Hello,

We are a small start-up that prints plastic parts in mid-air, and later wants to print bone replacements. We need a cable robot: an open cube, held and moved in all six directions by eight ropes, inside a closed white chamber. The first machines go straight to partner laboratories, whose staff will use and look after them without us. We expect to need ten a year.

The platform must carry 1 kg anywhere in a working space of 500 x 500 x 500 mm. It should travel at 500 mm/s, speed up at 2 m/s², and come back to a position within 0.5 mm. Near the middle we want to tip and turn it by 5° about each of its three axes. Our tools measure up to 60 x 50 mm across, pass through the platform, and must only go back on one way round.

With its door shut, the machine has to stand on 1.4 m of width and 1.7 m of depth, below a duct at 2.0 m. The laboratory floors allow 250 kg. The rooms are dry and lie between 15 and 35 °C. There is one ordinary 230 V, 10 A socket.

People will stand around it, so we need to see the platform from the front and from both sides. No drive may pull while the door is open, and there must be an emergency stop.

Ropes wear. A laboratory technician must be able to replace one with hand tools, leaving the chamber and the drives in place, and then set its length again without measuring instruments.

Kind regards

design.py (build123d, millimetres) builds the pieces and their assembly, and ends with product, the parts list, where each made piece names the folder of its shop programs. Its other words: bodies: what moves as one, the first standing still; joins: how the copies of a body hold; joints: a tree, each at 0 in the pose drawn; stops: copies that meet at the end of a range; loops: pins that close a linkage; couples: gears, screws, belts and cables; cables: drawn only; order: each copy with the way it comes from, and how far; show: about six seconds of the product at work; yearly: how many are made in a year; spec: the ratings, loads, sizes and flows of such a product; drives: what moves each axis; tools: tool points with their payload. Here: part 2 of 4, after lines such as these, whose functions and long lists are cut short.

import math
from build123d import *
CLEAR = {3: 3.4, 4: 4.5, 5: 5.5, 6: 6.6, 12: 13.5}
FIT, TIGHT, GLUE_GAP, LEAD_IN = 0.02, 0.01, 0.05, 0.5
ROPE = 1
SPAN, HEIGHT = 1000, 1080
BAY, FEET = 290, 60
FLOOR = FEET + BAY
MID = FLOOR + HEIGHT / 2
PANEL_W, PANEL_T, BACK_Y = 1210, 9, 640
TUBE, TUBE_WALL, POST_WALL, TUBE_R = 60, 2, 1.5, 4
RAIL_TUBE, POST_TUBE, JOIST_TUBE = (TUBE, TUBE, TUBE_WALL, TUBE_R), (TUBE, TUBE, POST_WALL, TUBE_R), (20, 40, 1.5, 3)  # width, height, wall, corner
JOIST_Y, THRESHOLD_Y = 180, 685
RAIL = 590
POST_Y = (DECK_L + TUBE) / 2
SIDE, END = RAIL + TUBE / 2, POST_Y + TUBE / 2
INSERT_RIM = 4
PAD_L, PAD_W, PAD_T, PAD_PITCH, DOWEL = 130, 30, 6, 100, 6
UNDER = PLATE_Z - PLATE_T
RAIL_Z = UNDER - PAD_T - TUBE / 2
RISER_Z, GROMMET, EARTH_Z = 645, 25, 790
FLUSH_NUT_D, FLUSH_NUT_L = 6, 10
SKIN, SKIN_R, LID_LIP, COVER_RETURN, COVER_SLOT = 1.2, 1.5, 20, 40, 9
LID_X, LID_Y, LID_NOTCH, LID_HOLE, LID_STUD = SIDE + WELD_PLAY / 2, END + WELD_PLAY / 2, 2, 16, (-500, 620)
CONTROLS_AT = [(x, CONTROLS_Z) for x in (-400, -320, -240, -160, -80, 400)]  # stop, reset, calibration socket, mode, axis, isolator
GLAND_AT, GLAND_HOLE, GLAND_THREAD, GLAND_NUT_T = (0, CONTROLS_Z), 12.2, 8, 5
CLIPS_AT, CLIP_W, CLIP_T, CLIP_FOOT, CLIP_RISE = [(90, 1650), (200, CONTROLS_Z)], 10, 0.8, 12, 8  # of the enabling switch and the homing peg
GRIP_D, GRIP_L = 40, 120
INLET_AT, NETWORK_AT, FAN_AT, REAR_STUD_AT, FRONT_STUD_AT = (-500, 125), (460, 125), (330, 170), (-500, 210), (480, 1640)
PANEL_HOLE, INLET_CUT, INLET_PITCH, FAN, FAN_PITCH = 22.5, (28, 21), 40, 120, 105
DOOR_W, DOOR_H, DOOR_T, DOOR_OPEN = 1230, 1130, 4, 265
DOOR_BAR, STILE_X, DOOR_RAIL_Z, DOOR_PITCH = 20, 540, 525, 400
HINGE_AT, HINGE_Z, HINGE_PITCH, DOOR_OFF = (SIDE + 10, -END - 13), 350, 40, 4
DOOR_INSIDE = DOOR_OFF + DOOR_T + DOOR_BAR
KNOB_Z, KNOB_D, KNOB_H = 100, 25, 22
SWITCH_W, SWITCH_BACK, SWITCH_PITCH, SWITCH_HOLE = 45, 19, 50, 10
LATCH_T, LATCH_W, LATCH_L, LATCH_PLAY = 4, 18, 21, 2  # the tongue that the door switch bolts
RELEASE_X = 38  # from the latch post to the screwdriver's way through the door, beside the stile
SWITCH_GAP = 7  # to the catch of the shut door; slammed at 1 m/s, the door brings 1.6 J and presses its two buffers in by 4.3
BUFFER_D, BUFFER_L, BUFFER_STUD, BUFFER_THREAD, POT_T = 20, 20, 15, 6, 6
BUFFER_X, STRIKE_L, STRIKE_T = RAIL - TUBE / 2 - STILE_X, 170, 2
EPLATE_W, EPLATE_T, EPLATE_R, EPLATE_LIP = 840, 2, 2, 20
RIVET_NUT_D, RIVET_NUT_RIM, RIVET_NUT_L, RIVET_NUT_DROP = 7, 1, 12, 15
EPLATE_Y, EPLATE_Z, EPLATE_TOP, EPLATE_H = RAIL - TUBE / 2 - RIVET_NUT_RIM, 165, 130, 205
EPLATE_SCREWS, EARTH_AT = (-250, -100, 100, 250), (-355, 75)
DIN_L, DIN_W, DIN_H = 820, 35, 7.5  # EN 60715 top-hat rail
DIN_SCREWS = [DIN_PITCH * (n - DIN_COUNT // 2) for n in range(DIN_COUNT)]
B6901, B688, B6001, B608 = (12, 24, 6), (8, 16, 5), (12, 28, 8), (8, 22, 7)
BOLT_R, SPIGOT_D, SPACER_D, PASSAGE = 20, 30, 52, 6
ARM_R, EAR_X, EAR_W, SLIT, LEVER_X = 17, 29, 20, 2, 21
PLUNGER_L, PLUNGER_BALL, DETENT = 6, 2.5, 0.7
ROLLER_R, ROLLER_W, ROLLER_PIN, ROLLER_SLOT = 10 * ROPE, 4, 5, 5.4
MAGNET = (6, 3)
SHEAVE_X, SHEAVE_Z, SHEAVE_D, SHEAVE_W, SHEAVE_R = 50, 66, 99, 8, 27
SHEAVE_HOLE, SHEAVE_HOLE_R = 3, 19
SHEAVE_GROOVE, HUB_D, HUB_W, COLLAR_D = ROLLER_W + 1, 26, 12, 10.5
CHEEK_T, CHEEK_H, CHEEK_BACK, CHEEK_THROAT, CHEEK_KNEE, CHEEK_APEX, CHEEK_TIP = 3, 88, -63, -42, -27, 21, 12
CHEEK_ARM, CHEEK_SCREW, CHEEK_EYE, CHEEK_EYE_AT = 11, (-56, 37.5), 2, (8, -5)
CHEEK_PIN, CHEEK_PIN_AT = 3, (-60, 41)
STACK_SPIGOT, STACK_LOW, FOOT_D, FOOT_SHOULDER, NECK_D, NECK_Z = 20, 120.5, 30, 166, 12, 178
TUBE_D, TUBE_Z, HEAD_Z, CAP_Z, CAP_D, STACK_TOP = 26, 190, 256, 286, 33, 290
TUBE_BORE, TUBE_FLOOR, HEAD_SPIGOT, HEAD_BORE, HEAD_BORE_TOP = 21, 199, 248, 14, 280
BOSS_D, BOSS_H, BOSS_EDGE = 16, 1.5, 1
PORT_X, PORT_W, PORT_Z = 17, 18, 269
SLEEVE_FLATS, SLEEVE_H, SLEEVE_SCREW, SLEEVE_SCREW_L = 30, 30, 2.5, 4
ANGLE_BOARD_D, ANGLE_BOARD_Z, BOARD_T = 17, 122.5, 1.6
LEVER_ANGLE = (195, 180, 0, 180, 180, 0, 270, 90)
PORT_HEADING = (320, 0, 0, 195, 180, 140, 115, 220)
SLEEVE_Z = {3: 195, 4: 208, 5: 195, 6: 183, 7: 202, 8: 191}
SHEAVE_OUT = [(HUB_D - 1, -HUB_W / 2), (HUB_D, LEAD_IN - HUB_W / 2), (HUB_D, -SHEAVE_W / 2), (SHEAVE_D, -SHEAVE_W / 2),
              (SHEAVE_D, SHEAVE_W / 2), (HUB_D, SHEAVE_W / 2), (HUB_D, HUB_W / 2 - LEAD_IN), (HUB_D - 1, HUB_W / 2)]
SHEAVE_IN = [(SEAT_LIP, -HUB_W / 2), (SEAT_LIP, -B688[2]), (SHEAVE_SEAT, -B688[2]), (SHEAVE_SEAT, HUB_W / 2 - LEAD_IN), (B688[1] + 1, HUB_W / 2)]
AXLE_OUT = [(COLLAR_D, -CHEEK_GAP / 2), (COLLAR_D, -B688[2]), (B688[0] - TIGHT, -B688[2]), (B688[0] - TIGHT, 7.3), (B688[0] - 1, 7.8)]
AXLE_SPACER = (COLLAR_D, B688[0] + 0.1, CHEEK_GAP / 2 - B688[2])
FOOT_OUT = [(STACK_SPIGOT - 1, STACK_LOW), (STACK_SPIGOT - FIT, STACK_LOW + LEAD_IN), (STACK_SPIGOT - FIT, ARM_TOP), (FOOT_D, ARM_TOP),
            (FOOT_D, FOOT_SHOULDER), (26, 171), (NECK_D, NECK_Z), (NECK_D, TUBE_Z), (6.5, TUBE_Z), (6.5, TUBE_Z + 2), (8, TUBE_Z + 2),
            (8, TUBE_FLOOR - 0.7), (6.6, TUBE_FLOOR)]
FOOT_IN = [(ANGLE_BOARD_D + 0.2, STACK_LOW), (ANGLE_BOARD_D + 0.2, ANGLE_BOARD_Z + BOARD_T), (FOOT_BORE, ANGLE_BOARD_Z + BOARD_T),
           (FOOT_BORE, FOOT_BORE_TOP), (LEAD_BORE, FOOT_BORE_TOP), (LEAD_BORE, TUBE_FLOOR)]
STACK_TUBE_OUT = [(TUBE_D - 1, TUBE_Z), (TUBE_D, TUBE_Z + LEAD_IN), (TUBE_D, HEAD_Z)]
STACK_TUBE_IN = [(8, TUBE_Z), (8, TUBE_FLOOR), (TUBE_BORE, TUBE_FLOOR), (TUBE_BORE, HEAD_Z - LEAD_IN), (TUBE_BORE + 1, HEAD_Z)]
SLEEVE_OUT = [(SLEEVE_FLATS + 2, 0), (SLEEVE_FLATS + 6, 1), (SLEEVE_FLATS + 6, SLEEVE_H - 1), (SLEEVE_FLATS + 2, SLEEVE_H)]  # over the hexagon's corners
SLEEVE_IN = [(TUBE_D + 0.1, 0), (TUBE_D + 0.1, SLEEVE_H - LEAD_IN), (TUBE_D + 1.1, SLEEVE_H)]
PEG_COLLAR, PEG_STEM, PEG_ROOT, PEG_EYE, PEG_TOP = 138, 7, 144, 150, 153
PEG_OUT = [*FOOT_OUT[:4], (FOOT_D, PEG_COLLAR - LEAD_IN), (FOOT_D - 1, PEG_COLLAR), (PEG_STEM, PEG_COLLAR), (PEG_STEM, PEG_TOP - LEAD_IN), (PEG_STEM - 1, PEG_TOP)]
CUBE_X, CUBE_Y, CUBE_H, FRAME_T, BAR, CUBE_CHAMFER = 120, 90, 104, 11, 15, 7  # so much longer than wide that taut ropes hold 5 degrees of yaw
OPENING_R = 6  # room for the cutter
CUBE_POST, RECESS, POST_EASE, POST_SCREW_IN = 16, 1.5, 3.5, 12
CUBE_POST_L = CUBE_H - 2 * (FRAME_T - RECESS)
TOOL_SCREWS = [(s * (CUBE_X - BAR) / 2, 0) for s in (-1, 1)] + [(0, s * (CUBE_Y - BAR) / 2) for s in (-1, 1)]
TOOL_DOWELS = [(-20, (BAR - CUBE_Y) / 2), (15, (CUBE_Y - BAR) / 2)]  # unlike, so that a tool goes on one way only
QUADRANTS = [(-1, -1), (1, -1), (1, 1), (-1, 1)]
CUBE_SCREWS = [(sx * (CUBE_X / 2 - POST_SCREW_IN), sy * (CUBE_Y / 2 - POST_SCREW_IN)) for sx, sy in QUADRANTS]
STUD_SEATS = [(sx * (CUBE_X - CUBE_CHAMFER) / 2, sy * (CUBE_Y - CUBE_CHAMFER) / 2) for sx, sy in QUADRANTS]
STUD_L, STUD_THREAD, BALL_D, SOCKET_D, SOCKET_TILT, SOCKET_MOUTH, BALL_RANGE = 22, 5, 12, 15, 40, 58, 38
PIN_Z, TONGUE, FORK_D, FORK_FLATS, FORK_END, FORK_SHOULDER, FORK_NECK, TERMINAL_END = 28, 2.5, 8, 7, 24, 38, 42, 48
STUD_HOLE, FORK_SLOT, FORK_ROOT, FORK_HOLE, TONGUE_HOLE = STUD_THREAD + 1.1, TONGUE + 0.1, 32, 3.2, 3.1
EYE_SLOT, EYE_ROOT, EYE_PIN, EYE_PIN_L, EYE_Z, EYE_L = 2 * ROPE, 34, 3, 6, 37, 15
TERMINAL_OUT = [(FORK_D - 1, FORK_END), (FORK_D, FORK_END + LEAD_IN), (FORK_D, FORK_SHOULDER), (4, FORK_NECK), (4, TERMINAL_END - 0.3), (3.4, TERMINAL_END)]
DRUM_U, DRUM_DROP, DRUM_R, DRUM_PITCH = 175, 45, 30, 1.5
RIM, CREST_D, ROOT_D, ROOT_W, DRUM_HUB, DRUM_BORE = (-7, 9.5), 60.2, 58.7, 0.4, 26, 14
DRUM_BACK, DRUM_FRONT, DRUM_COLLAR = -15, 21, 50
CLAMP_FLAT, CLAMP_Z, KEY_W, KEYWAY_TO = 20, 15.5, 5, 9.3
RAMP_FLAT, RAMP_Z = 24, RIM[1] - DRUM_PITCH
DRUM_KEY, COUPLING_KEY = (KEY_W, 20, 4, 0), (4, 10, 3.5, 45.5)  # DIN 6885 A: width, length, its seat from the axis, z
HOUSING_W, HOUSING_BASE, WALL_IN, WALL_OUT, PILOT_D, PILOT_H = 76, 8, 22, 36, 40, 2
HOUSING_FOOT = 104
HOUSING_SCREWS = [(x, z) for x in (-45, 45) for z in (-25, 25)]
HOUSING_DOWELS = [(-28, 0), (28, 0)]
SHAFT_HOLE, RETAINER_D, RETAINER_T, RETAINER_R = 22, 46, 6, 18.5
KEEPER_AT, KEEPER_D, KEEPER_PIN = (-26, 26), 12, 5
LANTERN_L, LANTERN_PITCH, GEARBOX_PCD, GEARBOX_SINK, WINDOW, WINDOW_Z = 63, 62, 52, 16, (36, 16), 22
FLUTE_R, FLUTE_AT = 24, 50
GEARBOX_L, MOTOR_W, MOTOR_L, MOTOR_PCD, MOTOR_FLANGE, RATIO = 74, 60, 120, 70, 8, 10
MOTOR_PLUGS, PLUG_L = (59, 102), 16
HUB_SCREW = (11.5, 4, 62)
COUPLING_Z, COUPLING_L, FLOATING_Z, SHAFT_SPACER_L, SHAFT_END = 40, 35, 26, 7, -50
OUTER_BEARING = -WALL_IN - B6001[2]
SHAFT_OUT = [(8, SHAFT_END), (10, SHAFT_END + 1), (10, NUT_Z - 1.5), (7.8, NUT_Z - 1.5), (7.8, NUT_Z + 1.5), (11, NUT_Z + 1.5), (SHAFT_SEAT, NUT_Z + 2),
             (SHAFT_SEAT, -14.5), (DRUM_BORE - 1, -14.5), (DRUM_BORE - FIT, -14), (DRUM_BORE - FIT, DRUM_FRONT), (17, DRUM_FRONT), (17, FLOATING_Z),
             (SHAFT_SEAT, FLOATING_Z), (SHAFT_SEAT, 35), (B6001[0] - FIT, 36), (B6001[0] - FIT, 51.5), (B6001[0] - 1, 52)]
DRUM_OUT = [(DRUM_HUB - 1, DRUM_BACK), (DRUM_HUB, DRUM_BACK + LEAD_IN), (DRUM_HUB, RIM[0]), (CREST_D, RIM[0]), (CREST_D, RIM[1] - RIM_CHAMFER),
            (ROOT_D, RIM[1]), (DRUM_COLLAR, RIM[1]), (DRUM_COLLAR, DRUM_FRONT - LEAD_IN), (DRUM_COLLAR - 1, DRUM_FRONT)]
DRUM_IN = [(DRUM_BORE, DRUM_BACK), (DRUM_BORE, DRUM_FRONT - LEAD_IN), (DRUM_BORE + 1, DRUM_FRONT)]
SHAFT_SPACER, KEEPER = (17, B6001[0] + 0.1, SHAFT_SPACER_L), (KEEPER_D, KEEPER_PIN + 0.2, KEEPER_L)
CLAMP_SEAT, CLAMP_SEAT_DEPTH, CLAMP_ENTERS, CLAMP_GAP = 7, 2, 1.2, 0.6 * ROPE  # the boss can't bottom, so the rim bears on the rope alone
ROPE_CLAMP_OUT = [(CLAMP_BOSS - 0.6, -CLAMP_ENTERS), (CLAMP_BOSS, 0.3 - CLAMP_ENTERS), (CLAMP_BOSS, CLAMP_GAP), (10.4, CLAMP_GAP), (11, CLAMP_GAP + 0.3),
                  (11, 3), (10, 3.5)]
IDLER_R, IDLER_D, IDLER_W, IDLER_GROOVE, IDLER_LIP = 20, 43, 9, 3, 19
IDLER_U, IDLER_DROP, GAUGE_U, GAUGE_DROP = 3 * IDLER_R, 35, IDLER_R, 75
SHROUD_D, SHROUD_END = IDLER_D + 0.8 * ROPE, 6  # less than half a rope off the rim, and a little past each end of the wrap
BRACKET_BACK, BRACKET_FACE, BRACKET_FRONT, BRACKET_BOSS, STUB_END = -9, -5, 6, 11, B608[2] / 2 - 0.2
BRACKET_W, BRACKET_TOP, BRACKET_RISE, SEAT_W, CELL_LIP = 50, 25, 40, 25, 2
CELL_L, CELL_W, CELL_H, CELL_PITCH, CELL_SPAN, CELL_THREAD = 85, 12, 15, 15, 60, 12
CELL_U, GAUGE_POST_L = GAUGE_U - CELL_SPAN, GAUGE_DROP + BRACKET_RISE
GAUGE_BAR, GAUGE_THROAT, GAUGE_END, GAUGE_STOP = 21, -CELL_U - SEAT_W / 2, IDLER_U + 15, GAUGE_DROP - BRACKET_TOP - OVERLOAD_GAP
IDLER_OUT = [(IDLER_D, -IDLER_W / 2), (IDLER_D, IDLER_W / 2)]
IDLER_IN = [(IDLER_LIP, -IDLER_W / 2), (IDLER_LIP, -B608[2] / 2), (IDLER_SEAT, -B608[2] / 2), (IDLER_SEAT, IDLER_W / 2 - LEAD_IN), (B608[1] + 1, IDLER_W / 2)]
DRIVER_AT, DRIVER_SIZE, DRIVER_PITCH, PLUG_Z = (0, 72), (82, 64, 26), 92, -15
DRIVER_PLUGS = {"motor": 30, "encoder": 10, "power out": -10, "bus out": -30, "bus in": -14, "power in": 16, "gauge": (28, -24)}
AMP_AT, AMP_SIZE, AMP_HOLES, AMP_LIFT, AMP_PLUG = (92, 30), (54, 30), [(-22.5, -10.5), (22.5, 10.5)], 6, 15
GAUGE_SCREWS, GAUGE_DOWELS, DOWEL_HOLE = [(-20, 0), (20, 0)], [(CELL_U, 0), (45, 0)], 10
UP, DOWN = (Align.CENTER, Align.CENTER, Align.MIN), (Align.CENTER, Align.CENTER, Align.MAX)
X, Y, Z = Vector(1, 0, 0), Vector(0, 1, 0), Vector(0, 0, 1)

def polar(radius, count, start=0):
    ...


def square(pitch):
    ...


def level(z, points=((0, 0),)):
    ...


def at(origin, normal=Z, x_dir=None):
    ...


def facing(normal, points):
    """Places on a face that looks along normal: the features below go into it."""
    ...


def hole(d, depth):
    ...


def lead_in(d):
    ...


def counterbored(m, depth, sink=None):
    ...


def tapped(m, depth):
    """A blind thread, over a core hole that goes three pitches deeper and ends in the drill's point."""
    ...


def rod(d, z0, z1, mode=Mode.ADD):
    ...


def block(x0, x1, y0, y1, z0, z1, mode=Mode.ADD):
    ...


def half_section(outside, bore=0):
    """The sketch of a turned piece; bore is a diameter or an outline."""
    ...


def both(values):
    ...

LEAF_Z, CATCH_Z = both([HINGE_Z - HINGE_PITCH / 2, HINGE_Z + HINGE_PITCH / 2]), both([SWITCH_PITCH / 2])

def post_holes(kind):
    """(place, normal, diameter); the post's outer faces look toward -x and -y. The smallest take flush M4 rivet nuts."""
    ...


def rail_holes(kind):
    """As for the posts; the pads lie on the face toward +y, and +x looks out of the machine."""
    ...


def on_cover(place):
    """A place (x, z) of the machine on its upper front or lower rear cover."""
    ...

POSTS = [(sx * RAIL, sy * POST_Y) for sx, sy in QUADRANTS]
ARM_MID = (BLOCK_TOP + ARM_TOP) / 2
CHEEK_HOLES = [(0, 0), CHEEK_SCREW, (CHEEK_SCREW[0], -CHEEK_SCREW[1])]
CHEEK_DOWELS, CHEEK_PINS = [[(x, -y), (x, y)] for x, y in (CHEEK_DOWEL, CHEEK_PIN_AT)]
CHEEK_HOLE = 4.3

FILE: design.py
def make_cheek():
    half, throat = CHEEK_H / 2, CHEEK_H / 2 - CHEEK_ARM
    with BuildPart() as cheek:
        with BuildSketch() as outline:
            upper = [(CHEEK_KNEE, half), (CHEEK_BACK, half), (CHEEK_BACK, throat), (CHEEK_THROAT, throat)]
            Polygon((CHEEK_APEX, 0), *upper, *[(x, -y) for x, y in upper[::-1]], align=None)
            fillet(outline.vertices().filter_by(lambda v: v.X < 0), 3)
            fillet(outline.vertices().sort_by(Axis.X)[-1], CHEEK_TIP)
            with Locations(*CHEEK_HOLES):
                Circle(CHEEK_HOLE / 2, mode=Mode.SUBTRACT)
            with Locations(*CHEEK_DOWELS):
                Circle(ROLLER_PIN / 2, mode=Mode.SUBTRACT)
            with Locations(*CHEEK_PINS):
                Circle(CHEEK_PIN / 2, mode=Mode.SUBTRACT)
            with Locations(CHEEK_EYE_AT):
                Circle(CHEEK_EYE / 2, mode=Mode.SUBTRACT)
        extrude(amount=CHEEK_T)
    return cheek.part


def rope_groove(radius, rim, width):
    """A round-bottomed groove that holds the rope's centre at radius."""
    with BuildSketch(Plane.XZ) as groove:
        with Locations((radius - ROPE / 2 + rim / 2, 0)):
            SlotOverall(rim, width)
    return groove.sketch


def make_sheave():
    with BuildPart() as sheave:
        revolve(half_section(SHEAVE_OUT, SHEAVE_IN), Axis.Z)
        revolve(rope_groove(SHEAVE_R, SHEAVE_D, SHEAVE_GROOVE), Axis.Z, mode=Mode.SUBTRACT)
        with Locations(*level(SHEAVE_W / 2, polar(SHEAVE_HOLE_R, 2))):
            hole(SHEAVE_HOLE, SHEAVE_W)
    return sheave.part


def make_sheave_axle():
    with BuildPart() as axle:
        revolve(half_section(AXLE_OUT, 4), Axis.Z)
    return axle.part


def ring(outside, bore, length):
    with BuildPart() as turned:
        Cylinder(outside / 2, length, align=UP)
        Hole(bore / 2)
    return turned.part


def make_axle_spacer():
    return ring(*AXLE_SPACER)


DETENT_R = STACK_SPIGOT / 2 - DETENT + PLUNGER_BALL / 2


def make_stack_foot():
    with BuildPart() as foot:
        revolve(half_section(FOOT_OUT, FOOT_IN), Axis.Z)
        with Locations((0, 0, ARM_MID)):  # the plunger's ball holds the stack here while the lever is undone
            Torus(DETENT_R, PLUNGER_BALL / 2, mode=Mode.SUBTRACT)
    return foot.part


def make_homing_peg():
    """The ropes' length datum. It is clamped in place of a stack, and its tongue takes a rope's terminal as a ball joint's does."""
    with BuildPart() as peg:
        revolve(half_section(PEG_OUT), Axis.Z)
        with Locations((0, 0, ARM_MID)):
            Torus(DETENT_R, PLUNGER_BALL / 2, mode=Mode.SUBTRACT)
        for side in (-1, 1):
            block(-PEG_STEM, PEG_STEM, side * TONGUE / 2, side * PEG_STEM, PEG_ROOT, PEG_TOP, Mode.SUBTRACT)
        with facing(Y, [(0, TONGUE / 2, PEG_EYE)]):
            hole(TONGUE_HOLE, TONGUE)
    return peg.part


def make_stack_tube():
    with BuildPart() as tube:
        revolve(half_section(STACK_TUBE_OUT, STACK_TUBE_IN), Axis.Z)
    return tube.part


def head_plan(z, d):
    with BuildSketch(Plane.XY.offset(z)) as plan:
        Circle(d / 2)
        with Locations((PORT_X / 2, 0)):
            RectangleRounded(PORT_X, PORT_W, 1)
        fillet([v for v in plan.vertices() if abs(math.hypot(v.X, v.Y) - d / 2) < 0.01 and abs(abs(v.Y) - PORT_W / 2) < 0.01], 4.5 if d == TUBE_D else 2.5)
    return plan.sketch


def make_stack_head():
    with BuildPart() as head:
        rod(TUBE_BORE - 2 * GLUE_GAP, HEAD_SPIGOT, HEAD_Z)
        extrude(head_plan(HEAD_Z, TUBE_D), CAP_Z - HEAD_Z)
        with BuildSketch(Plane.XY.offset(CAP_Z)) as cap:
            Circle(CAP_D / 2)
            with Locations((PORT_X / 2, 0)):
                RectangleRounded(PORT_X, PORT_W, 1)
            make_hull()
        extrude(cap.sketch, STACK_TOP - CAP_Z)
        rod(BOSS_D, STACK_TOP, STACK_TOP + BOSS_H)
        chamfer(head.edges().sort_by(Axis.Z)[-1], BOSS_EDGE)
        rod(HEAD_BORE, HEAD_SPIGOT, HEAD_BORE_TOP, Mode.SUBTRACT)
        with facing(X, [(PORT_X, 0, PORT_Z)]):  # M8 x 1 for the socket
            hole(8, PORT_X)
    return head.part


def make_stack_collar():
    with BuildPart() as collar:
        with BuildSketch():
            RegularPolygon(SLEEVE_FLATS / 2, 6, major_radius=False)
        extrude(amount=SLEEVE_H)
        revolve(half_section(SLEEVE_OUT, SLEEVE_IN), Axis.Z, mode=Mode.INTERSECT)
        with facing(Y, [(0, SLEEVE_FLATS / 2, SLEEVE_H / 2)]):
            hole(SLEEVE_SCREW, SLEEVE_FLATS / 2)
    return collar.part


def make_angle_board():
    with BuildPart() as board:
        Cylinder(ANGLE_BOARD_D / 2, BOARD_T, align=UP)
    return board.part


# ================================================================ platform
def post_seats():
    with BuildSketch(Plane.XY.offset(FRAME_T)) as seats:
        with GridLocations(CUBE_X, CUBE_Y, 2, 2):
            RectangleRounded(2 * CUBE_POST, 2 * CUBE_POST, 3.5)
    return seats.sketch


def make_cube_frame():
    """Its outer face is at z = 0."""
    with BuildPart() as frame:
        with BuildSketch() as plan:
            Rectangle(CUBE_X, CUBE_Y)
            chamfer(plan.vertices(), CUBE_CHAMFER)
            RectangleRounded(CUBE_X - 2 * BAR, CUBE_Y - 2 * BAR, OPENING_R, mode=Mode.SUBTRACT)
        extrude(amount=FRAME_T)
        extrude(post_seats(), -RECESS, mode=Mode.SUBTRACT)
        with facing(-Z, level(0, CUBE_SCREWS)):
            counterbored(3, FRAME_T)
        with facing(-Z, level(0, TOOL_SCREWS)):
            hole(4, FRAME_T)
        with facing(-Z, level(0, TOOL_DOWELS)):
            hole(3, FRAME_T)
        for (x, y), (sx, sy) in zip(STUD_SEATS, QUADRANTS):
            with facing((sx, sy, 0), [(x, y, FRAME_T / 2)]):
                tapped(4, STUD_HOLE)
    return frame.part


CUBE_POST_THREAD = 8


def make_cube_post():
    """Its origin lies on the line of its two screws."""
    inner, outer = POST_SCREW_IN - CUBE_POST, POST_SCREW_IN
    with BuildPart() as post:
        block(inner, outer, inner, outer, -CUBE_POST_L / 2, CUBE_POST_L / 2)
        edges = post.edges().filter_by(Axis.Z).sort_by(Axis((0, 0, 0), (1, 1, 0)))
        chamfer(edges[-1], CUBE_CHAMFER)
        chamfer(post.edges().filter_by(Axis.Z).sort_by(Axis((0, 0, 0), (1, 1, 0)))[0], POST_EASE)
        for side in (-1, 1):
            with facing(Z * side, level(side * CUBE_POST_L / 2)):
                tapped(3, CUBE_POST_THREAD)
    return post.part


def make_rope_terminal():
    """A fork at each end: one takes the ball joint's tongue, the other the rope's spliced eye, which touches only its ground pin.
    z runs from the ball's centre along the rope."""
    with BuildPart() as terminal:
        revolve(half_section(TERMINAL_OUT), Axis.Z)
        for side in (-1, 1):
            block(-FORK_D, FORK_D, side * FORK_FLATS / 2, side * FORK_D, FORK_END, FORK_NECK, Mode.SUBTRACT)
        block(-FORK_D, FORK_D, -FORK_SLOT / 2, FORK_SLOT / 2, FORK_END, FORK_ROOT, Mode.SUBTRACT)
        with facing(Y, [(0, FORK_FLATS / 2, PIN_Z)]):
            hole(FORK_HOLE, FORK_FLATS)
        with facing(Y, [(0, FORK_FLATS / 2, EYE_Z)]):
            hole(EYE_PIN - FIT, FORK_FLATS)
        block(-FORK_D, FORK_D, -EYE_SLOT / 2, EYE_SLOT / 2, EYE_ROOT, TERMINAL_END, Mode.SUBTRACT)
    return terminal.part


# ================================================================ winch
def make_winch_housing():
    with BuildPart() as housing:
        with BuildSketch():
            with Locations((0, DRUM_DROP)):
                Rectangle(HOUSING_W, DRUM_DROP + HOUSING_W / 2, align=(Align.CENTER, Align.MAX))
                Rectangle(HOUSING_FOOT, HOUSING_BASE, align=(Align.CENTER, Align.MAX))
        extrude(amount=WALL_OUT, both=True)
        block(-HOUSING_W, HOUSING_W, -HOUSING_W, DRUM_DROP - HOUSING_BASE, -WALL_IN, WALL_IN, Mode.SUBTRACT)
        rod(PILOT_D - FIT, WALL_OUT, WALL_OUT + PILOT_H)
        with Locations((0, 0, WALL_OUT + PILOT_H)):  # both bearing seats, bored in line
            hole(B6001[1], WALL_OUT + PILOT_H - OUTER_BEARING)
            lead_in(B6001[1])
            hole(SHAFT_HOLE, 2 * WALL_OUT + PILOT_H)
        with Locations(*level(WALL_OUT, square(LANTERN_PITCH))):
            hole(5, WALL_OUT - WALL_IN)
        with facing(-Z, level(-WALL_OUT, polar(RETAINER_R, 3, 90))):
            hole(CLEAR[3], WALL_OUT - WALL_IN)
        with facing(-Z, level(-WALL_OUT, [KEEPER_AT])):
            hole(KEEPER_PIN - FIT, WALL_OUT - WALL_IN)
        with facing(Y, [(x, DRUM_DROP, z) for x, z in HOUSING_SCREWS]):
            hole(CLEAR[6], HOUSING_BASE)
        with facing(Y, [(x, DRUM_DROP, z) for x, z in HOUSING_DOWELS]):
            hole(DOWEL - FIT, HOUSING_BASE)
    return housing.part


def make_bearing_retainer():
    with BuildPart() as retainer:
        Cylinder(RETAINER_D / 2, RETAINER_T, align=UP)
        Hole(SHAFT_HOLE / 2)
        with PolarLocations(RETAINER_R, 3, 90):
            Hole(3 / 2)
    return retainer.part


def make_drum():
    """One layer of rope lies in a right-hand groove, which passes the top at z = 0; its splice lies on the collar, and its eye on the flat.
    A second flat, cut one pitch into the rim, is the ramp that leads the rope up between two whole flanks, so that it can't peel off the rim."""
    flank = math.tan(math.radians(30))
    with BuildPart() as turn:
        with BuildSketch(Plane.YZ):
            root, over = ROOT_D / 2, CREST_D / 2 + 0.1
            mouth = ROOT_W / 2 + (over - root) * flank
            Polygon((root, -ROOT_W / 2), (over, -mouth), (over, mouth), (root, ROOT_W / 2), align=None)
        sweep(path=Edge.make_helix(DRUM_PITCH, DRUM_PITCH, DRUM_R).rotate(Axis.Z, 90), is_frenet=True)
    with BuildPart() as drum:
        revolve(half_section(DRUM_OUT, DRUM_IN), Axis.Z)
        for k in range(math.floor(RIM[0] / DRUM_PITCH) - 1, math.ceil(RIM[1] / DRUM_PITCH) + 1):
            add(turn.part.moved(Pos(0, 0, k * DRUM_PITCH)), mode=Mode.SUBTRACT)
        block(0, KEYWAY_TO, -KEY_W / 2, KEY_W / 2, DRUM_BACK, DRUM_FRONT, Mode.SUBTRACT)
        block(-DRUM_R, DRUM_R, -DRUM_R, -CLAMP_FLAT, RIM[1], DRUM_FRONT, Mode.SUBTRACT)
        block(RAMP_FLAT, CREST_D, -DRUM_R, DRUM_R, RAMP_Z, DRUM_FRONT, Mode.SUBTRACT)
        with facing(-Y, [(0, -CLAMP_FLAT, CLAMP_Z)]):
            hole(4, CLAMP_FLAT)
            hole(CLAMP_SEAT, CLAMP_SEAT_DEPTH)
    return drum.part


def key_plan(width, length, seat, z):
    with BuildSketch(Plane.YZ.offset(seat)) as plan:
        with Locations((0, z)):
            SlotOverall(length, width, rotation=90)
    return plan.sketch


def make_drum_shaft():
    with BuildPart() as shaft:
        revolve(half_section(SHAFT_OUT), Axis.Z)
        for key in (DRUM_KEY, COUPLING_KEY):
            extrude(key_plan(*key), key[0], mode=Mode.SUBTRACT)
    return shaft.part


def make_shaft_spacer():
    return ring(*SHAFT_SPACER)


def make_rope_clamp():
    """The rope's spliced eye lies round its boss, which stands in a seat of the drum, and its rim squeezes the eye all round."""
    with BuildPart() as clamp:
        revolve(half_section(ROPE_CLAMP_OUT, CLEAR[4]), Axis.Z)
    return clamp.part


def make_keeper_roller():
    return ring(*KEEPER)


def lantern_window():
    """The way to the coupling's clamp screws."""
    with BuildSketch(Plane.XZ) as window:
        with Locations((0, WINDOW_Z)):
            SlotOverall(*WINDOW, rotation=90)
    return window.sketch


def make_lantern():
    with BuildPart() as lantern:
        with BuildSketch() as plan:
            Rectangle(HOUSING_W, HOUSING_W)
            chamfer(plan.vertices(), 3)
            with PolarLocations(FLUTE_AT, 4):
                Circle(FLUTE_R, mode=Mode.SUBTRACT)
        extrude(amount=LANTERN_L)
        for normal, z in ((Z, LANTERN_L), (-Z, 0)):
            with facing(normal, level(z)):
                hole(PILOT_D, LANTERN_L)
                lead_in(PILOT_D)
        with Locations(*level(LANTERN_L, square(LANTERN_PITCH))):
            hole(CLEAR[5], LANTERN_L)
        with facing(-Z, level(0, polar(GEARBOX_PCD / 2, 4, 45))):
            counterbored(5, LANTERN_L, GEARBOX_SINK)
        extrude(lantern_window(), HOUSING_W / 2, mode=Mode.SUBTRACT)
    return lantern.part


def make_idler():
    with BuildPart() as idler:
        revolve(half_section(IDLER_OUT, IDLER_IN), Axis.Z)
        revolve(rope_groove(IDLER_R, IDLER_D, IDLER_GROOVE), Axis.Z, mode=Mode.SUBTRACT)
    return idler.part


def idler_seat():
    """The idler's room, whose wall keeps a slack rope in the groove, and the stub for its bearing."""
    stub = B608[0] - TIGHT
    rod(SHROUD_D, BRACKET_FACE, BRACKET_FRONT, Mode.SUBTRACT)
    rod(BRACKET_BOSS, BRACKET_FACE, -B608[2] / 2)
    rod(stub, BRACKET_FACE, STUB_END - LEAD_IN)
    with Locations((0, 0, STUB_END)):
        Cone(stub / 2, stub / 2 - LEAD_IN, LEAD_IN, align=DOWN)
        hole(5, STUB_END - BRACKET_BACK)


def cell_seat(x, y):
    """The cell lies on the face toward +y, squared by a lip at its back."""
    block(x - BRACKET_W, x + BRACKET_W, y, y + CELL_LIP, -CELL_W / 2, BRACKET_FRONT, Mode.SUBTRACT)
    with facing(Y, [(x + step, y, 0) for step in both([CELL_PITCH / 2])]):
        tapped(5, CELL_THREAD)


def make_idler_bracket():
    """Its origin is the gauge idler's centre; it stands on the cell's free end, toward +y."""
    side = [(BRACKET_W / 2, -BRACKET_TOP), (BRACKET_W / 2, BRACKET_RISE - BRACKET_TOP), (SEAT_W / 2, BRACKET_RISE + CELL_LIP)]
    with BuildPart() as bracket:
        with BuildSketch(Plane.XY.offset(BRACKET_BACK)) as plan:
            Polygon(*side, *[(-x, y) for x, y in side[::-1]], align=None)
            fillet(plan.vertices().group_by(Axis.Y)[0], 3)
        extrude(amount=BRACKET_FRONT - BRACKET_BACK)
        block(-BRACKET_W, BRACKET_W, -BRACKET_TOP, -SHROUD_END, BRACKET_FACE, BRACKET_FRONT, Mode.SUBTRACT)
        idler_seat()
        cell_seat(0, BRACKET_RISE)
    return bracket.part

def make_cell_post():
    """It carries the fixed idler, the cell and the overload stop; its origin is on the swivel axis, and y runs away from the corner plate."""
    back, foot = CELL_U - SEAT_W / 2, GAUGE_POST_L + CELL_LIP
    with BuildPart() as post:
        with BuildSketch(Plane.XY.offset(BRACKET_BACK)) as plan:
            Polygon((back, 0), (GAUGE_END, 0), (GAUGE_END, GAUGE_STOP), (GAUGE_THROAT, GAUGE_STOP), (GAUGE_THROAT, GAUGE_BAR),
                    (-GAUGE_THROAT, GAUGE_BAR), (-GAUGE_THROAT, foot), (back, foot), align=None)
            fillet(plan.vertices().group_by(Axis.Y)[1], 3)
        extrude(amount=BRACKET_FRONT - BRACKET_BACK)
        block(IDLER_U + SHROUD_END, GAUGE_END, 0, GAUGE_STOP, BRACKET_FACE, BRACKET_FRONT, Mode.SUBTRACT)
        block(0, GAUGE_END, IDLER_DROP + SHROUD_END, GAUGE_STOP, BRACKET_FACE, BRACKET_FRONT, Mode.SUBTRACT)
        with Locations((IDLER_U, IDLER_DROP)):
            idler_seat()
        cell_seat(CELL_U, GAUGE_POST_L)
        with facing(-Y, level(0)):
            hole(PASSAGE, GAUGE_BAR)
        with facing(-Y, level(0, GAUGE_SCREWS)):
            hole(CLEAR[5], GAUGE_BAR)
        with facing(-Y, level(0, GAUGE_DOWELS)):
            hole(DOWEL - FIT, DOWEL_HOLE)
            with Locations((0, 0, -DOWEL_HOLE)):  # the drill's point
                Cone(0, (DOWEL - FIT) / 2, 0.3 * DOWEL, align=DOWN, mode=Mode.SUBTRACT)
    return post.part


def make_amplifier_board():
    with BuildPart() as board:
        with BuildSketch():
            Rectangle(*AMP_SIZE)
            with Locations(*AMP_HOLES):
                Circle(3.2 / 2, mode=Mode.SUBTRACT)
        extrude(amount=BOARD_T)
    return board.part


# ================================================================ standard parts
def hexagon(across, z):
    with BuildSketch(Plane.XY.offset(z)) as sketch:
        RegularPolygon(across / 2, 6, major_radius=False)
    return sketch.sketch


def shank(m, length):
    return [(0.76 * m, -length), (m, 0.12 * m - length)]


def make_cap_screw(m, length):  # ISO 4762
    head, key = {3: (5.5, 2.5), 4: (7, 3), 5: (8.5, 4), 6: (10, 5)}[m]
    with BuildPart() as screw:
        revolve(half_section([*shank(m, length), (m, 0), (head, 0), (head, 0.9 * m), (0.9 * head, m)]), Axis.Z)
        extrude(hexagon(key, m), -0.55 * m, mode=Mode.SUBTRACT)
    return screw.part


def make_button_screw(m, length):  # ISO 7380
    head, high, key = {3: (5.7, 1.65, 2), 4: (7.6, 2.2, 2.5), 5: (9.5, 2.75, 3)}[m]
    with BuildPart() as screw:
        revolve(half_section([*shank(m, length), (m, 0), (head, 0), (head, 0.15 * high), (0.8 * head, 0.65 * high), (0.45 * head, high)]), Axis.Z)
        extrude(hexagon(key, high), -0.6 * high, mode=Mode.SUBTRACT)
    return screw.part


def make_countersunk_screw(m, length):  # ISO 10642
    with BuildPart() as screw:
        revolve(half_section([*shank(m, length), (m, -0.62 * m), (2.24 * m, 0)]), Axis.Z)
        extrude(hexagon(0.6 * m, 0), -0.4 * m, mode=Mode.SUBTRACT)
    return screw.part


def make_set_screw(m, length):  # ISO 4026
    with BuildPart() as screw:
        revolve(half_section([*shank(m, length), (m, 0)]), Axis.Z)
        extrude(hexagon(m / 2, 0), -0.4 * length, mode=Mode.SUBTRACT)
    return screw.part


def make_lid_bolt():  # ISO 4017 M12 x 20
    with BuildPart() as bolt:
        extrude(hexagon(18, 0), 7.5)
        rod(12, -20, 0)
    return bolt.part


def make_nut(m, across, high, collar=0):  # ISO 4032, or ISO 10511 with its collar
    with BuildPart() as nut:
        extrude(hexagon(across, 0), high)
        revolve(half_section([(across, 0), (1.16 * across, 1), (1.16 * across, high - 1), (across, high)]), Axis.Z, mode=Mode.INTERSECT)
        if collar:
            rod(0.92 * across, high, high + collar)
        Hole(m / 2)
    return nut.part


def make_dowel(d, length):  # ISO 2338
    with BuildPart() as dowel:
        Cylinder(d / 2, length, align=UP)
        chamfer(dowel.edges().filter_by(GeomType.CIRCLE), d / 10)
    return dowel.part


def make_inner_ring(bore, outside, width):
    return ring(bore + 0.32 * (outside - bore), bore, width)


def make_outer_ring(bore, outside, width):
    return ring(outside, bore + 0.32 * (outside - bore) + 0.1, width)


def make_magnet():
    with BuildPart() as magnet:
        Cylinder(MAGNET[0] / 2, MAGNET[1], align=UP)
        chamfer(magnet.edges().filter_by(GeomType.CIRCLE), 0.15)
    return magnet.part


def make_key(sizes):
    with BuildPart() as key:
        extrude(key_plan(*sizes), sizes[0])
    return key.part


# ================================================================ bought units
def make_roller_hub():
    return ring(8.5, ROLLER_PIN, ROLLER_SLOT - 0.1)


def make_guide_roller():
    with BuildPart() as roller:
        rim = 2 * ROLLER_R + 2
        revolve(half_section([(rim, -ROLLER_W / 2), (rim, ROLLER_W / 2)], 8.6), Axis.Z)
        revolve(rope_groove(ROLLER_R, rim, ROLLER_W - 1), Axis.Z, mode=Mode.SUBTRACT)
    return roller.part


PLUNGER_NOSE = STACK_SPIGOT / 2 + 0.1 - DETENT_R


def make_ball_plunger():
    """Its origin is the ball's centre."""
    with BuildPart() as plunger:
        rod(4, PLUNGER_NOSE, PLUNGER_NOSE + PLUNGER_L)
        Sphere(PLUNGER_BALL / 2 - FIT)
        extrude(hexagon(2, PLUNGER_NOSE + PLUNGER_L), -1.5, mode=Mode.SUBTRACT)
    return plunger.part


LEVER_STUD = 18


def make_clamp_lever():
    with BuildPart() as lever:
        revolve(half_section([*shank(5, LEVER_STUD), (5, 0), (9, 0), (9, 14), (13, 14), (15, 26), (13, 30), (8, 31)]), Axis.Z)
        with Locations(at((0, 0, 23), (math.cos(math.radians(18)), 0, math.sin(math.radians(18))))):
            Cone(5.5, 2.8, 44, align=UP)
            with Locations((0, 0, 44)):
                Sphere(4)
    return lever.part


def make_gauge_socket():  # M8, four poles
    with BuildPart() as socket:
        extrude(hexagon(10, 0), 3)
        rod(8, -8, 15)
        rod(10, 11, 15)
        rod(5.5, 7, 15, Mode.SUBTRACT)
    return socket.part


def make_ball_stud():
    with BuildPart() as stud:
        revolve(half_section([*shank(4, STUD_THREAD), (4, 0), (6.5, 0), (6.5, 4), (5.5, 10), (4, 16), (4, STUD_L)]), Axis.Z)
        extrude(hexagon(8, 0), 3.5)
        with Locations((0, 0, STUD_L)):
            Sphere(BALL_D / 2)
    return stud.part


def make_ball_socket():
    """z runs along the rope; the mouth looks back at the stud."""
    with BuildPart() as socket:
        Sphere(SOCKET_D / 2)
        rod(4.5, 0, FORK_END - 2)
        with BuildSketch(Plane.XZ) as tongue:
            with Locations((0, PIN_Z)):
                Circle(3.5)
                Rectangle(3.6, PIN_Z - FORK_END + 4, align=(Align.CENTER, Align.MAX))
                Circle(TONGUE_HOLE / 2, mode=Mode.SUBTRACT)
        extrude(tongue.sketch, TONGUE / 2, both=True)
        Sphere(BALL_D / 2 + 0.03, mode=Mode.SUBTRACT)
        with Locations(Rot(0, 180 - SOCKET_TILT, 0)):
            Cone(0, BALL_D * math.tan(math.radians(SOCKET_MOUTH)), BALL_D, align=UP, mode=Mode.SUBTRACT)
    return socket.part


def make_coupling():
    with BuildPart() as coupling:
        near, far = 12.5, COUPLING_L - 11.5
        revolve(half_section([(30, 0), (30, 11), (28, 11), (28, 24), (30, 24), (30, COUPLING_L)],
                             [(B6001[0], 0), (B6001[0], near), (10, near), (10, far), (DRUM_BORE, far), (DRUM_BORE, COUPLING_L)]), Axis.Z)
        block(0, 7.8, -COUPLING_KEY[0] / 2, COUPLING_KEY[0] / 2, 0, near, Mode.SUBTRACT)
        block(0, KEYWAY_TO, -KEY_W / 2, KEY_W / 2, far, COUPLING_L, Mode.SUBTRACT)
    return coupling.part


def motor_plan(z, relief=0):
    with BuildSketch(Plane.XY.offset(z)) as plan:
        Rectangle(MOTOR_W, MOTOR_W)
        chamfer(plan.vertices(), 4)
        if relief:
            with Locations(*square(MOTOR_W)):
                RectangleRounded(2 * relief, 2 * relief, 5, mode=Mode.SUBTRACT)
    return plan.sketch


def make_gearbox_case():
    with BuildPart() as case:
        rod(PILOT_D - FIT, -3, 0)
        rod(MOTOR_W, 0, 46)
        extrude(motor_plan(46), GEARBOX_L - 46)
        rod(17.1, -3, 12, Mode.SUBTRACT)
        rod(48.1, 11.9, 40, Mode.SUBTRACT)
        rod(26.1, 40, GEARBOX_L, Mode.SUBTRACT)
        rod(38, 55, GEARBOX_L, Mode.SUBTRACT)
        with facing(-Y, [(HUB_SCREW[0], -MOTOR_W / 2, HUB_SCREW[2])]):  # the way to the clamp screw
            hole(8, MOTOR_W / 2)
        rod(50, GEARBOX_L - 4, GEARBOX_L, Mode.SUBTRACT)
        with facing(-Z, level(0, polar(GEARBOX_PCD / 2, 4, 45))):
            hole(5, 10)
        with Locations(*level(GEARBOX_L, polar(MOTOR_PCD / 2, 4, 45))):
            hole(4, 10)
    return case.part


def make_gearbox_output():
    with BuildPart() as output:
        revolve(half_section([(DRUM_BORE, -35), (DRUM_BORE, -3), (17, -3), (17, 12), (48, 12), (48, 39.9)],
                             [(0, -35), (0, 22), (10.1, 22), (10.1, 39.9)]), Axis.Z)
        extrude(key_plan(KEY_W, 25, DRUM_KEY[2], -20), KEY_W)
    return output.part


def make_gearbox_input():
    with BuildPart() as sun:
        revolve(half_section([(10, 22.1), (10, 40), (26, 40), (26, 56), (36, 56), (36, 68)], [(0, 22.1), (0, 43), (14, 43), (14, 68)]), Axis.Z)
        block(0, 20, -0.75, 0.75, 46, 68, Mode.SUBTRACT)
        x, y, z = HUB_SCREW
        with facing(-Y, [(x, -20, z)]):
            hole(7.5, 20 - y)
            hole(CLEAR[4], 20)
            hole(4, 40)
    return sun.part


def make_motor_case():
    with BuildPart() as case:
        rod(50 - FIT, -3, 0)
        extrude(motor_plan(0), MOTOR_FLANGE)
        extrude(motor_plan(MOTOR_FLANGE, 10.5), 84 - MOTOR_FLANGE)  # stator and brake
        rod(54, 84, MOTOR_L)  # encoder
        for z, size in zip(MOTOR_PLUGS, (20, 16)):  # sockets, with their plugs
            block(20, MOTOR_W / 2 + 5, -size / 2, size / 2, z - size / 2, z + size / 2)
            with facing(X, [(MOTOR_W / 2, 0, z)]):
                Cylinder(size / 2 - 2, PLUG_L, align=UP)
        with Locations(*level(MOTOR_FLANGE, polar(MOTOR_PCD / 2, 4, 45))):
            hole(CLEAR[4], MOTOR_FLANGE)
        rod(14.1, -3, 100, Mode.SUBTRACT)
        rod(30.6, 11.9, 52.1, Mode.SUBTRACT)
        rod(40.6, 67.9, 72.1, Mode.SUBTRACT)
    return case.part


def make_motor_rotor():
    with BuildPart() as rotor:
        rod(14, -30, 99)
        rod(30, 12, 52)  # magnets
        rod(40, 68, 72)  # brake disc
    return rotor.part


def make_load_cell():
    with BuildPart() as cell:
        Box(CELL_L, CELL_W, CELL_H, align=DOWN)
        with facing(Y, [(x, CELL_W / 2, -CELL_H / 2) for x in (-4, 4)]):
            hole(10, CELL_W)
        with GridLocations(CELL_SPAN, 1, 2, 1), GridLocations(CELL_PITCH, 1, 2, 1):
            hole(CLEAR[5], CELL_H)
    return cell.part


def make_servo_driver():
    """It hangs under z = 0, with its plugs in their sockets."""
    w, d, h = DRIVER_SIZE
    with BuildPart() as driver:
        Box(w + 20, d, 3, align=DOWN)
        Box(w, d, h, align=DOWN)
        with Locations(*[(x, 0) for x in both([DRIVER_PITCH / 2])]):
            hole(CLEAR[4], 3)
        for name in ("motor", "encoder", "power out", "bus out"):
            block(DRIVER_PLUGS[name] - 8, DRIVER_PLUGS[name] + 8, d / 2, d / 2 + 12, PLUG_Z - 6, PLUG_Z + 6)
        for name in ("bus in", "power in"):
            block(w / 2, w / 2 + 12, DRIVER_PLUGS[name] - 8, DRIVER_PLUGS[name] + 8, PLUG_Z - 6, PLUG_Z + 6)
        with Locations((*DRIVER_PLUGS["gauge"], -h)):
            Box(12, 6, 6, align=DOWN)
    return driver.part


def make_din_rail():
    with BuildPart() as rail:
        with BuildSketch(Plane.YZ):
            half = [(13.5, 0), (13.5, DIN_H - 1), (DIN_W / 2, DIN_H - 1), (DIN_W / 2, DIN_H), (12.5, DIN_H), (12.5, 1)]
            Polygon(*half, *[(-y, z) for y, z in half[::-1]], align=None)
        extrude(amount=DIN_L / 2, both=True)
        with Locations(*[(x, 0, 1) for x in DIN_SCREWS]):
            hole(CLEAR[4], 1)
    return rail.part


def make_device(width, height, depth):
    """A unit that clips on the rail; z = 0 is the rail's top."""
    with BuildPart() as device:
        block(-width / 2, width / 2, -height / 2, height / 2, -4, depth - 6)
        block(-width / 2, width / 2, -22.5, 22.5, depth - 6, depth)
        block(-width, width, -DIN_W / 2, DIN_W / 2, -1, 0, Mode.SUBTRACT)
        block(-width, width, 0.7 - DIN_W / 2, DIN_W / 2 - 0.7, -4, 0, Mode.SUBTRACT)
        with Locations(*[(0, y, depth - 6) for y in both([height / 2 - 4])]), GridLocations(10, 1, int(width // 10), 1):
            hole(4, 4)
    return device.part


SWITCH_BODY, SWITCH_NECK, SWITCH_RING = (44, 55), 22, 6  # IEC 60947-5-1 D22
PANEL_BODY = [(20, -SWITCH_BODY[1]), (20, -14), (SWITCH_NECK, -14), (SWITCH_NECK, 0)]


def make_stop_button():
    with BuildPart() as button:
        revolve(half_section([*PANEL_BODY, (60, 0), (60, 4), (24, 4), (24, 16), (40, 18), (40, 26), (24, 31)]), Axis.Z)
    return button.part


def make_reset_button():
    with BuildPart() as button:
        revolve(half_section([*PANEL_BODY, (29, 0), (29, 9), (22, 9), (22, 11), (20, 12)]), Axis.Z)
    return button.part


def make_mode_switch():
    with BuildPart() as switch:
        revolve(half_section([*PANEL_BODY, (29, 0), (29, 9), (20, 9), (20, 20)]), Axis.Z)
        with facing(X, [(0, 0, 29)]):  # its key
            Cylinder(11, 2)
    return switch.part


def make_axis_selector():
    with BuildPart() as switch:
        revolve(half_section([*PANEL_BODY, (29, 0), (29, 9), (22, 9), (22, 13)]), Axis.Z)
        block(-3, 3, -10, 10, 13, 26)
    return switch.part


def make_enabling_switch():
    """A hand grip; it hangs by its head, above z = 0."""
    with BuildPart() as grip:
        revolve(half_section([(10, -GRIP_L), (16, 20 - GRIP_L), (GRIP_D, 26 - GRIP_L), (GRIP_D, 0), (GRIP_D + 8, 0), (GRIP_D + 8, 25), (GRIP_D, 32)]), Axis.Z)
        block(-8, 8, -GRIP_D / 2 - 6, 0, -75, -20)  # its trigger
    return grip.part


def make_tool_clip(d):
    """Sprung open by what it holds, which is d across and lies along y."""
    with BuildPart() as clip:
        with BuildSketch(Plane.XZ):
            for wall, mode in ((CLIP_T, Mode.ADD), (0, Mode.SUBTRACT)):
                with Locations((0, CLIP_RISE + d / 2)):
                    Circle(d / 2 + wall, mode=mode)
                with Locations((0, CLIP_T - wall)):
                    Rectangle(CLIP_FOOT + 2 * wall, d, align=(Align.CENTER, Align.MIN), mode=mode)
            with Locations((0, CLIP_RISE + 0.8 * d)):
                Rectangle(2 * d, d, align=(Align.CENTER, Align.MIN), mode=Mode.SUBTRACT)
        extrude(amount=CLIP_W / 2, both=True)
        rod(CLEAR[4], 0, CLIP_T, Mode.SUBTRACT)
    return clip.part


def make_gland():  # M12 x 1.5
    with BuildPart() as gland:
        extrude(hexagon(15, 0), 3.5)
        revolve(half_section([(12, -GLAND_THREAD), (12, 5.5), (16.7, 5.5), (16.7, 16), (12, 22)]), Axis.Z)
        Hole(5 / 2)
    return gland.part


def make_panel_socket(width, height, corner):
    with BuildPart() as socket:
        revolve(half_section([*PANEL_BODY, (29, 0), (29, 5)]), Axis.Z)
        with BuildSketch(Plane.XY.offset(5)):
            RectangleRounded(width, height, corner)
        extrude(amount=-15, mode=Mode.SUBTRACT)
    return socket.part


def make_isolator():
    with BuildPart() as switch:
        Box(SWITCH_BODY[0], SWITCH_BODY[0], SWITCH_BODY[1], align=DOWN)
        rod(SWITCH_NECK, 0, 9)
        rod(20, 9, 14)
        block(-3, 3, -9.5, 9.5, 14, 28)
    return switch.part


INLET_L, INLET_EAR = 55, 3


def make_mains_inlet():  # IEC 60320 C14
    with BuildPart() as inlet:
        Box(INLET_PITCH + 10, 26, INLET_EAR, align=DOWN)
        Box(32, 26, INLET_L, align=DOWN)
        with BuildSketch():
            RectangleRounded(INLET_CUT[0] - 0.6, INLET_CUT[1] - 0.6, 2)
        extrude(amount=3)
        block(-12.2, 12.2, -8.2, 8.2, -14, 3, Mode.SUBTRACT)
        for x, y in ((-7, -2), (0, 2), (7, -2)):
            block(x - 1, x + 1, y - 2, y + 2, -14, -1)
        with GridLocations(INLET_PITCH, 1, 2, 1):
            hole(3.2, INLET_EAR)
    return inlet.part


def make_fan():
    with BuildPart() as fan:
        with BuildSketch():
            RectangleRounded(FAN, FAN, 6)
            Circle(57, mode=Mode.SUBTRACT)
            Circle(22)
            for angle in (0, 60, 120):
                Rectangle(116, 5, rotation=angle)
            with Locations(*square(FAN_PITCH)):
                Circle(2, mode=Mode.SUBTRACT)
        extrude(amount=-25)
    return fan.part


def make_rivet_nut():
    with BuildPart() as nut:
        revolve(half_section([(RIVET_NUT_D - 1, -RIVET_NUT_L), (RIVET_NUT_D, 1 - RIVET_NUT_L), (RIVET_NUT_D, 0), (11, 0), (11, RIVET_NUT_RIM)], 5), Axis.Z)
    return nut.part


def make_flush_nut():
    with BuildPart() as nut:
        revolve(half_section([(FLUSH_NUT_D - 0.6, -FLUSH_NUT_L), (FLUSH_NUT_D, LEAD_IN - FLUSH_NUT_L), (FLUSH_NUT_D, -LEAD_IN), (FLUSH_NUT_D + 1, 0)], 4), Axis.Z)
    return nut.part


def make_grommet():
    with BuildPart() as grommet:
        lip, back = GROMMET + 3, -POST_WALL
        revolve(half_section([(GROMMET, back - 2), (lip, back), (GROMMET, back), (GROMMET, 0), (lip + 2, 0), (lip + 2, 2)], 18), Axis.Z)
    return grommet.part


def make_tube_insert():
    with BuildPart() as insert:
        with BuildSketch():
            RectangleRounded(TUBE, TUBE, TUBE_R)
        extrude(amount=-INSERT_RIM)
        with BuildSketch():
            RectangleRounded(TUBE - 2 * POST_WALL, TUBE - 2 * POST_WALL, TUBE_R - POST_WALL)
        extrude(amount=-26)
        hole(12, 26)
    return insert.part


def make_levelling_foot():
    with BuildPart() as foot:
        revolve(half_section([(60, 0), (60, 6), (26, 17), (12, 17), (12, 88), (10, 89)]), Axis.Z)
        extrude(hexagon(17, 17), 8)
    return foot.part


HINGE_FACE = -END - HINGE_AT[1]


def make_hinge_bracket():
    with BuildPart() as bracket:
        block(-55, -10, HINGE_FACE - 4, HINGE_FACE, -30, 30)
        with BuildSketch() as arm:
            Circle(6)
            Polygon((3, 4), (-10, HINGE_FACE), (-14, HINGE_FACE), (-14, HINGE_FACE - 4), (-4, 2), align=None)
        extrude(arm.sketch, 30, both=True)
        block(-20, 20, -20, HINGE_FACE - 4, -12, 12, Mode.SUBTRACT)
        block(-10, 20, -20, 20, -12, 12, Mode.SUBTRACT)
        rod(6, -12, 12)
        with facing(-Y, [(RAIL - HINGE_AT[0], HINGE_FACE - 4, z) for z in both([HINGE_PITCH / 2])]):
            hole(CLEAR[4], 4)
            Cone(0, 4.48, 4.48, align=DOWN, mode=Mode.SUBTRACT)
    return bracket.part


def make_hinge_leaf():
    with BuildPart() as leaf:
        rod(12, -11.95, 11.95)
        block(-110, 0, DOOR_OFF - 5, DOOR_OFF, -11.95, 11.95)
        block(-110, -22, DOOR_OFF - 5, DOOR_OFF, -30, 30)
        rod(6.06, -12, 12, Mode.SUBTRACT)
        with facing(Y, [(STILE_X - HINGE_AT[0], DOOR_OFF, z) for z in both([HINGE_PITCH / 2])]):
            hole(4, 5)
    return leaf.part


CATCH_T, SWITCH_OUTLET, SWITCH_SINK = 12, 5, 25
SWITCH_FRONT = POST_Y - SWITCH_BACK + HINGE_AT[1] + DOOR_INSIDE + STRIKE_T + CATCH_T + SWITCH_GAP


def make_door_switch():
    """z stands off the post. The catch's tongue enters the slot toward -y, which is deep enough for a slammed door, and is bolted there.
    The hole beside it takes the screwdriver that draws the bolt in a power cut."""
    with BuildPart() as switch:
        block(-35, 35, SWITCH_FRONT, SWITCH_FRONT + 60, 0, SWITCH_W)
        block(-LATCH_W / 2 - LATCH_PLAY, LATCH_W / 2 + LATCH_PLAY, SWITCH_FRONT, SWITCH_FRONT + LATCH_L - SWITCH_GAP + 6,
              BUFFER_X - LATCH_T / 2 - LATCH_PLAY, BUFFER_X + LATCH_T / 2 + LATCH_PLAY, Mode.SUBTRACT)
        with facing(-Y, [(0, SWITCH_FRONT, RELEASE_X)]):
            hole(5, 10)
        rod(SWITCH_HOLE - 1, -SWITCH_OUTLET, 0)  # the lead's sleeve, through the post's wall
        with Locations(*[(x, 0, SWITCH_W) for x in CATCH_Z]):
            counterbored(4, SWITCH_W, SWITCH_SINK)
    return switch.part


def make_door_catch():
    with BuildPart() as catch:
        Box(DOOR_BAR, 70, CATCH_T, align=UP)
        block(-LATCH_T / 2, LATCH_T / 2, -LATCH_W / 2, LATCH_W / 2, CATCH_T, CATCH_T + LATCH_L)
        with facing(X, [(LATCH_T / 2, 0, CATCH_T + LATCH_L - 7)]):  # for the bolt
            hole(6, LATCH_T)
        with Locations(*[(0, y, CATCH_T) for y in CATCH_Z]):
            hole(4, CATCH_T)
    return catch.part


def make_door_buffer():
    with BuildPart() as buffer:
        revolve(half_section([*shank(6, BUFFER_STUD), (6, 0), (BUFFER_D, 0), (BUFFER_D, BUFFER_L)]), Axis.Z)
        with Locations((0, 0, BUFFER_L)):
            hole(6, BUFFER_THREAD + 1)
    return buffer.part


def make_door_magnet():
    with BuildPart() as magnet:
        revolve(half_section([*shank(6, BUFFER_THREAD), (6, 0), (BUFFER_D, 0), (BUFFER_D, POT_T)]), Axis.Z)
    return magnet.part


def make_door_knob():
    with BuildPart() as knob:
        revolve(half_section([(14, 0), (12, 10), (KNOB_D, 15), (KNOB_D, KNOB_H)]), Axis.Z)
        with facing(-Z, level(0)):
            hole(4, 13)
    return knob.part


LUG_T, LUG_END = 0.8, (0, 17, 2.2)


def make_earth_lug():
    with BuildPart() as lug:
        rod(8, 0, LUG_T)
        block(-2, 2, 0, 10, 0, LUG_T)
        with facing(Y, [LUG_END]):
            Cylinder(2.1, 9, align=DOWN)
        rod(4.3, 0, LUG_T, Mode.SUBTRACT)
    return lug.part


# ================================================================ places
def spot(frame, point=(0, 0, 0)):
    return (frame * Pos(*point)).position


def way(frame, direction):
    return spot(frame, direction) - frame.position


def screws(frames, normal, points):
    return [frame * at(p, normal) for frame in frames for p in points]


def lifted(frames, *heights):
    return [frame * Pos(0, 0, z) for frame in frames for z in heights]


def outside(normal, distance, up):
    """A face of the machine, with its origin at the chamber's mid-height."""
    return at(Z * MID + normal * distance, normal, up.cross(normal))


def fitted(tubes, size):
    """(tube, place) for what sits in each hole of that size."""
    return [(tube, frame * at(place, normal)) for tube, frame, holes in tubes for place, normal, d in holes if d == size]


LEGS = range(1, 9)
ORIGIN = [Location()]
DECKS = [Pos(0, 0, FLOOR), Pos(0, 0, FLOOR + HEIGHT) * Rot(0, 180, 0)]
QUARTERS = [deck * Rot(0, 0, 90 * k) for deck in DECKS for k in range(4)]
RAILS = [quarter * at((-RAIL, 0, RAIL_Z), Y, -X) for quarter in QUARTERS]
UPRIGHTS = [Pos(*POSTS[0], MID), Pos(*POSTS[1], MID) * Rot(0, 180, 0), Pos(*POSTS[3], MID) * Rot(180, 0, 0), Pos(*POSTS[2], MID) * Rot(0, 0, 180)]
DRILLED = [*zip(("Latch post-1", "Hinge post-1", "Rear post-1", "Rear post-2"), UPRIGHTS, map(post_holes, ("latch", "hinge", "rear", "rear"))),
           *[(f"Side rail-{n}", rail, rail_holes("side")) for n, rail in enumerate(RAILS[0::2], 1)]]
FLUSH_NUTS, GROMMETS = [fitted(DRILLED, d) for d in (FLUSH_NUT_D, GROMMET)]
JOISTS = [at((0, y, FLOOR - PANEL_T - JOIST_TUBE[1] / 2), X, Y) for y in both([JOIST_Y])] + [at((0, -THRESHOLD_Y, FLOOR - PANEL_T - JOIST_TUBE[0] / 2), X, Z)]
LIDS = [deck * Pos(0, 0, -BAY) for deck in DECKS]
CORNERS = [quarter * Pos(-SPAN / 2, -SPAN / 2, 0) for quarter in QUARTERS]
UNITS = [corner * Rot(0, 0, 45) for corner in CORNERS]
STACKS = [at(unit.position, way(unit, Z), polar(1, 1, heading)[0]) for unit, heading in zip(UNITS, PORT_HEADING)]
SLEEVES = [STACKS[i - 1] * Pos(0, 0, z) for i, z in SLEEVE_Z.items()]
LEVERS = [unit * Pos(LEVER_X, -EAR_W / 2, ARM_MID) * Rot(90, 0, 0) * Rot(0, 0, angle) for unit, angle in zip(UNITS, LEVER_ANGLE)]
WINCHES = [corner * at((DRUM_U, 0, UNDER - DRUM_DROP), Y, -X) for corner in CORNERS]
IDLER_Z, GAUGE_Z = UNDER - IDLER_DROP, UNDER - GAUGE_DROP
IDLERS = [corner * at((u, 0, z), Y, x_dir) for corner in CORNERS for u, z, x_dir in ((IDLER_U, IDLER_Z, -X), (GAUGE_U, GAUGE_Z, X))]
CLAMPS = [winch * at((0, -CLAMP_FLAT, CLAMP_Z), -Y) for winch in WINCHES]
AMPLIFIERS = [corner * Pos(*AMP_AT, UNDER - AMP_LIFT) * Rot(180, 0, 0) for corner in CORNERS]
PANES = [outside(X * s, SIDE, Z) for s in (-1, 1)]
SIDE_COVERS = [outside(X * s, SIDE, Z * up) for up in (-1, 1) for s in (-1, 1)]
END_COVERS = [outside(Y * s, END, Z * up) for up in (-1, 1) for s in (-1, 1)]
STOP, RESET, GAUGE_SOCKET, MODE, SELECTOR, ISOLATOR, GLAND = [END_COVERS[2] * Pos(*on_cover(place)) for place in (*CONTROLS_AT, GLAND_AT)]
CLIPS = [END_COVERS[2] * Pos(*on_cover(place), SKIN) for place in CLIPS_AT]
GRIP, STOWED_PEG = [clip * at((0, CLIP_W / 2, CLIP_RISE + d / 2), Y, X) for clip, d in zip(CLIPS, (GRIP_D, STACK_SPIGOT))]
INLET, NETWORK, FAN_PLACE = [END_COVERS[1] * Pos(*on_cover(place)) for place in (INLET_AT, NETWORK_AT, FAN_AT)]
RING_NUTS = lifted([STOP, RESET, GAUGE_SOCKET, MODE, SELECTOR, NETWORK], -SWITCH_RING) + lifted([ISOLATOR], SKIN)
# Earth studs of rear cover, front cover and both lids, with z outward; then the lugs inside them, and those on the posts
EARTH_STUDS = [END_COVERS[1] * Pos(*on_cover(REAR_STUD_AT)), END_COVERS[2] * Pos(*on_cover(FRONT_STUD_AT)) * Rot(0, 0, -90),
               *[lid * Pos(*LID_STUD) * Rot(0, 180, 0) for lid in LIDS]]
SHEET_EARTHS = [stud * Rot(0, 180, 0) for stud in EARTH_STUDS]
POST_EARTHS = [at((TUBE / 2 - RAIL, POST_Y, MID - EARTH_Z), X, Y), at((RAIL - TUBE / 2, -POST_Y, MID + EARTH_Z), -X, Y),
               at((RAIL - TUBE / 2, POST_Y, MID + EARTH_Z), -X, -Z)]
EPLATE = at((0, EPLATE_Y - EPLATE_T, EPLATE_Z), -Y, X)
DIN = at((0, EPLATE_Y, EPLATE_Z), Y, X)
EARTH = DIN * Pos(EARTH_AT[0], -EARTH_AT[1], 0) * Rot(0, 0, 90)
HINGES = lifted([Pos(*HINGE_AT, MID)], *both([HINGE_Z]))
DOOR = Pos(*HINGE_AT, MID) * Rot(0, 0, DOOR_OPEN) * Pos(-HINGE_AT[0], 0, 0)
DOOR_BARS = [DOOR * Rot(0, -90 * k, 0) * Pos((STILE_X, DOOR_RAIL_Z)[k % 2], DOOR_INSIDE - DOOR_BAR / 2, 0) for k in range(4)]
BAR_NAMES = ["Hinge stile-1", "Door rail-1", "Latch stile-1", "Door rail-2"]
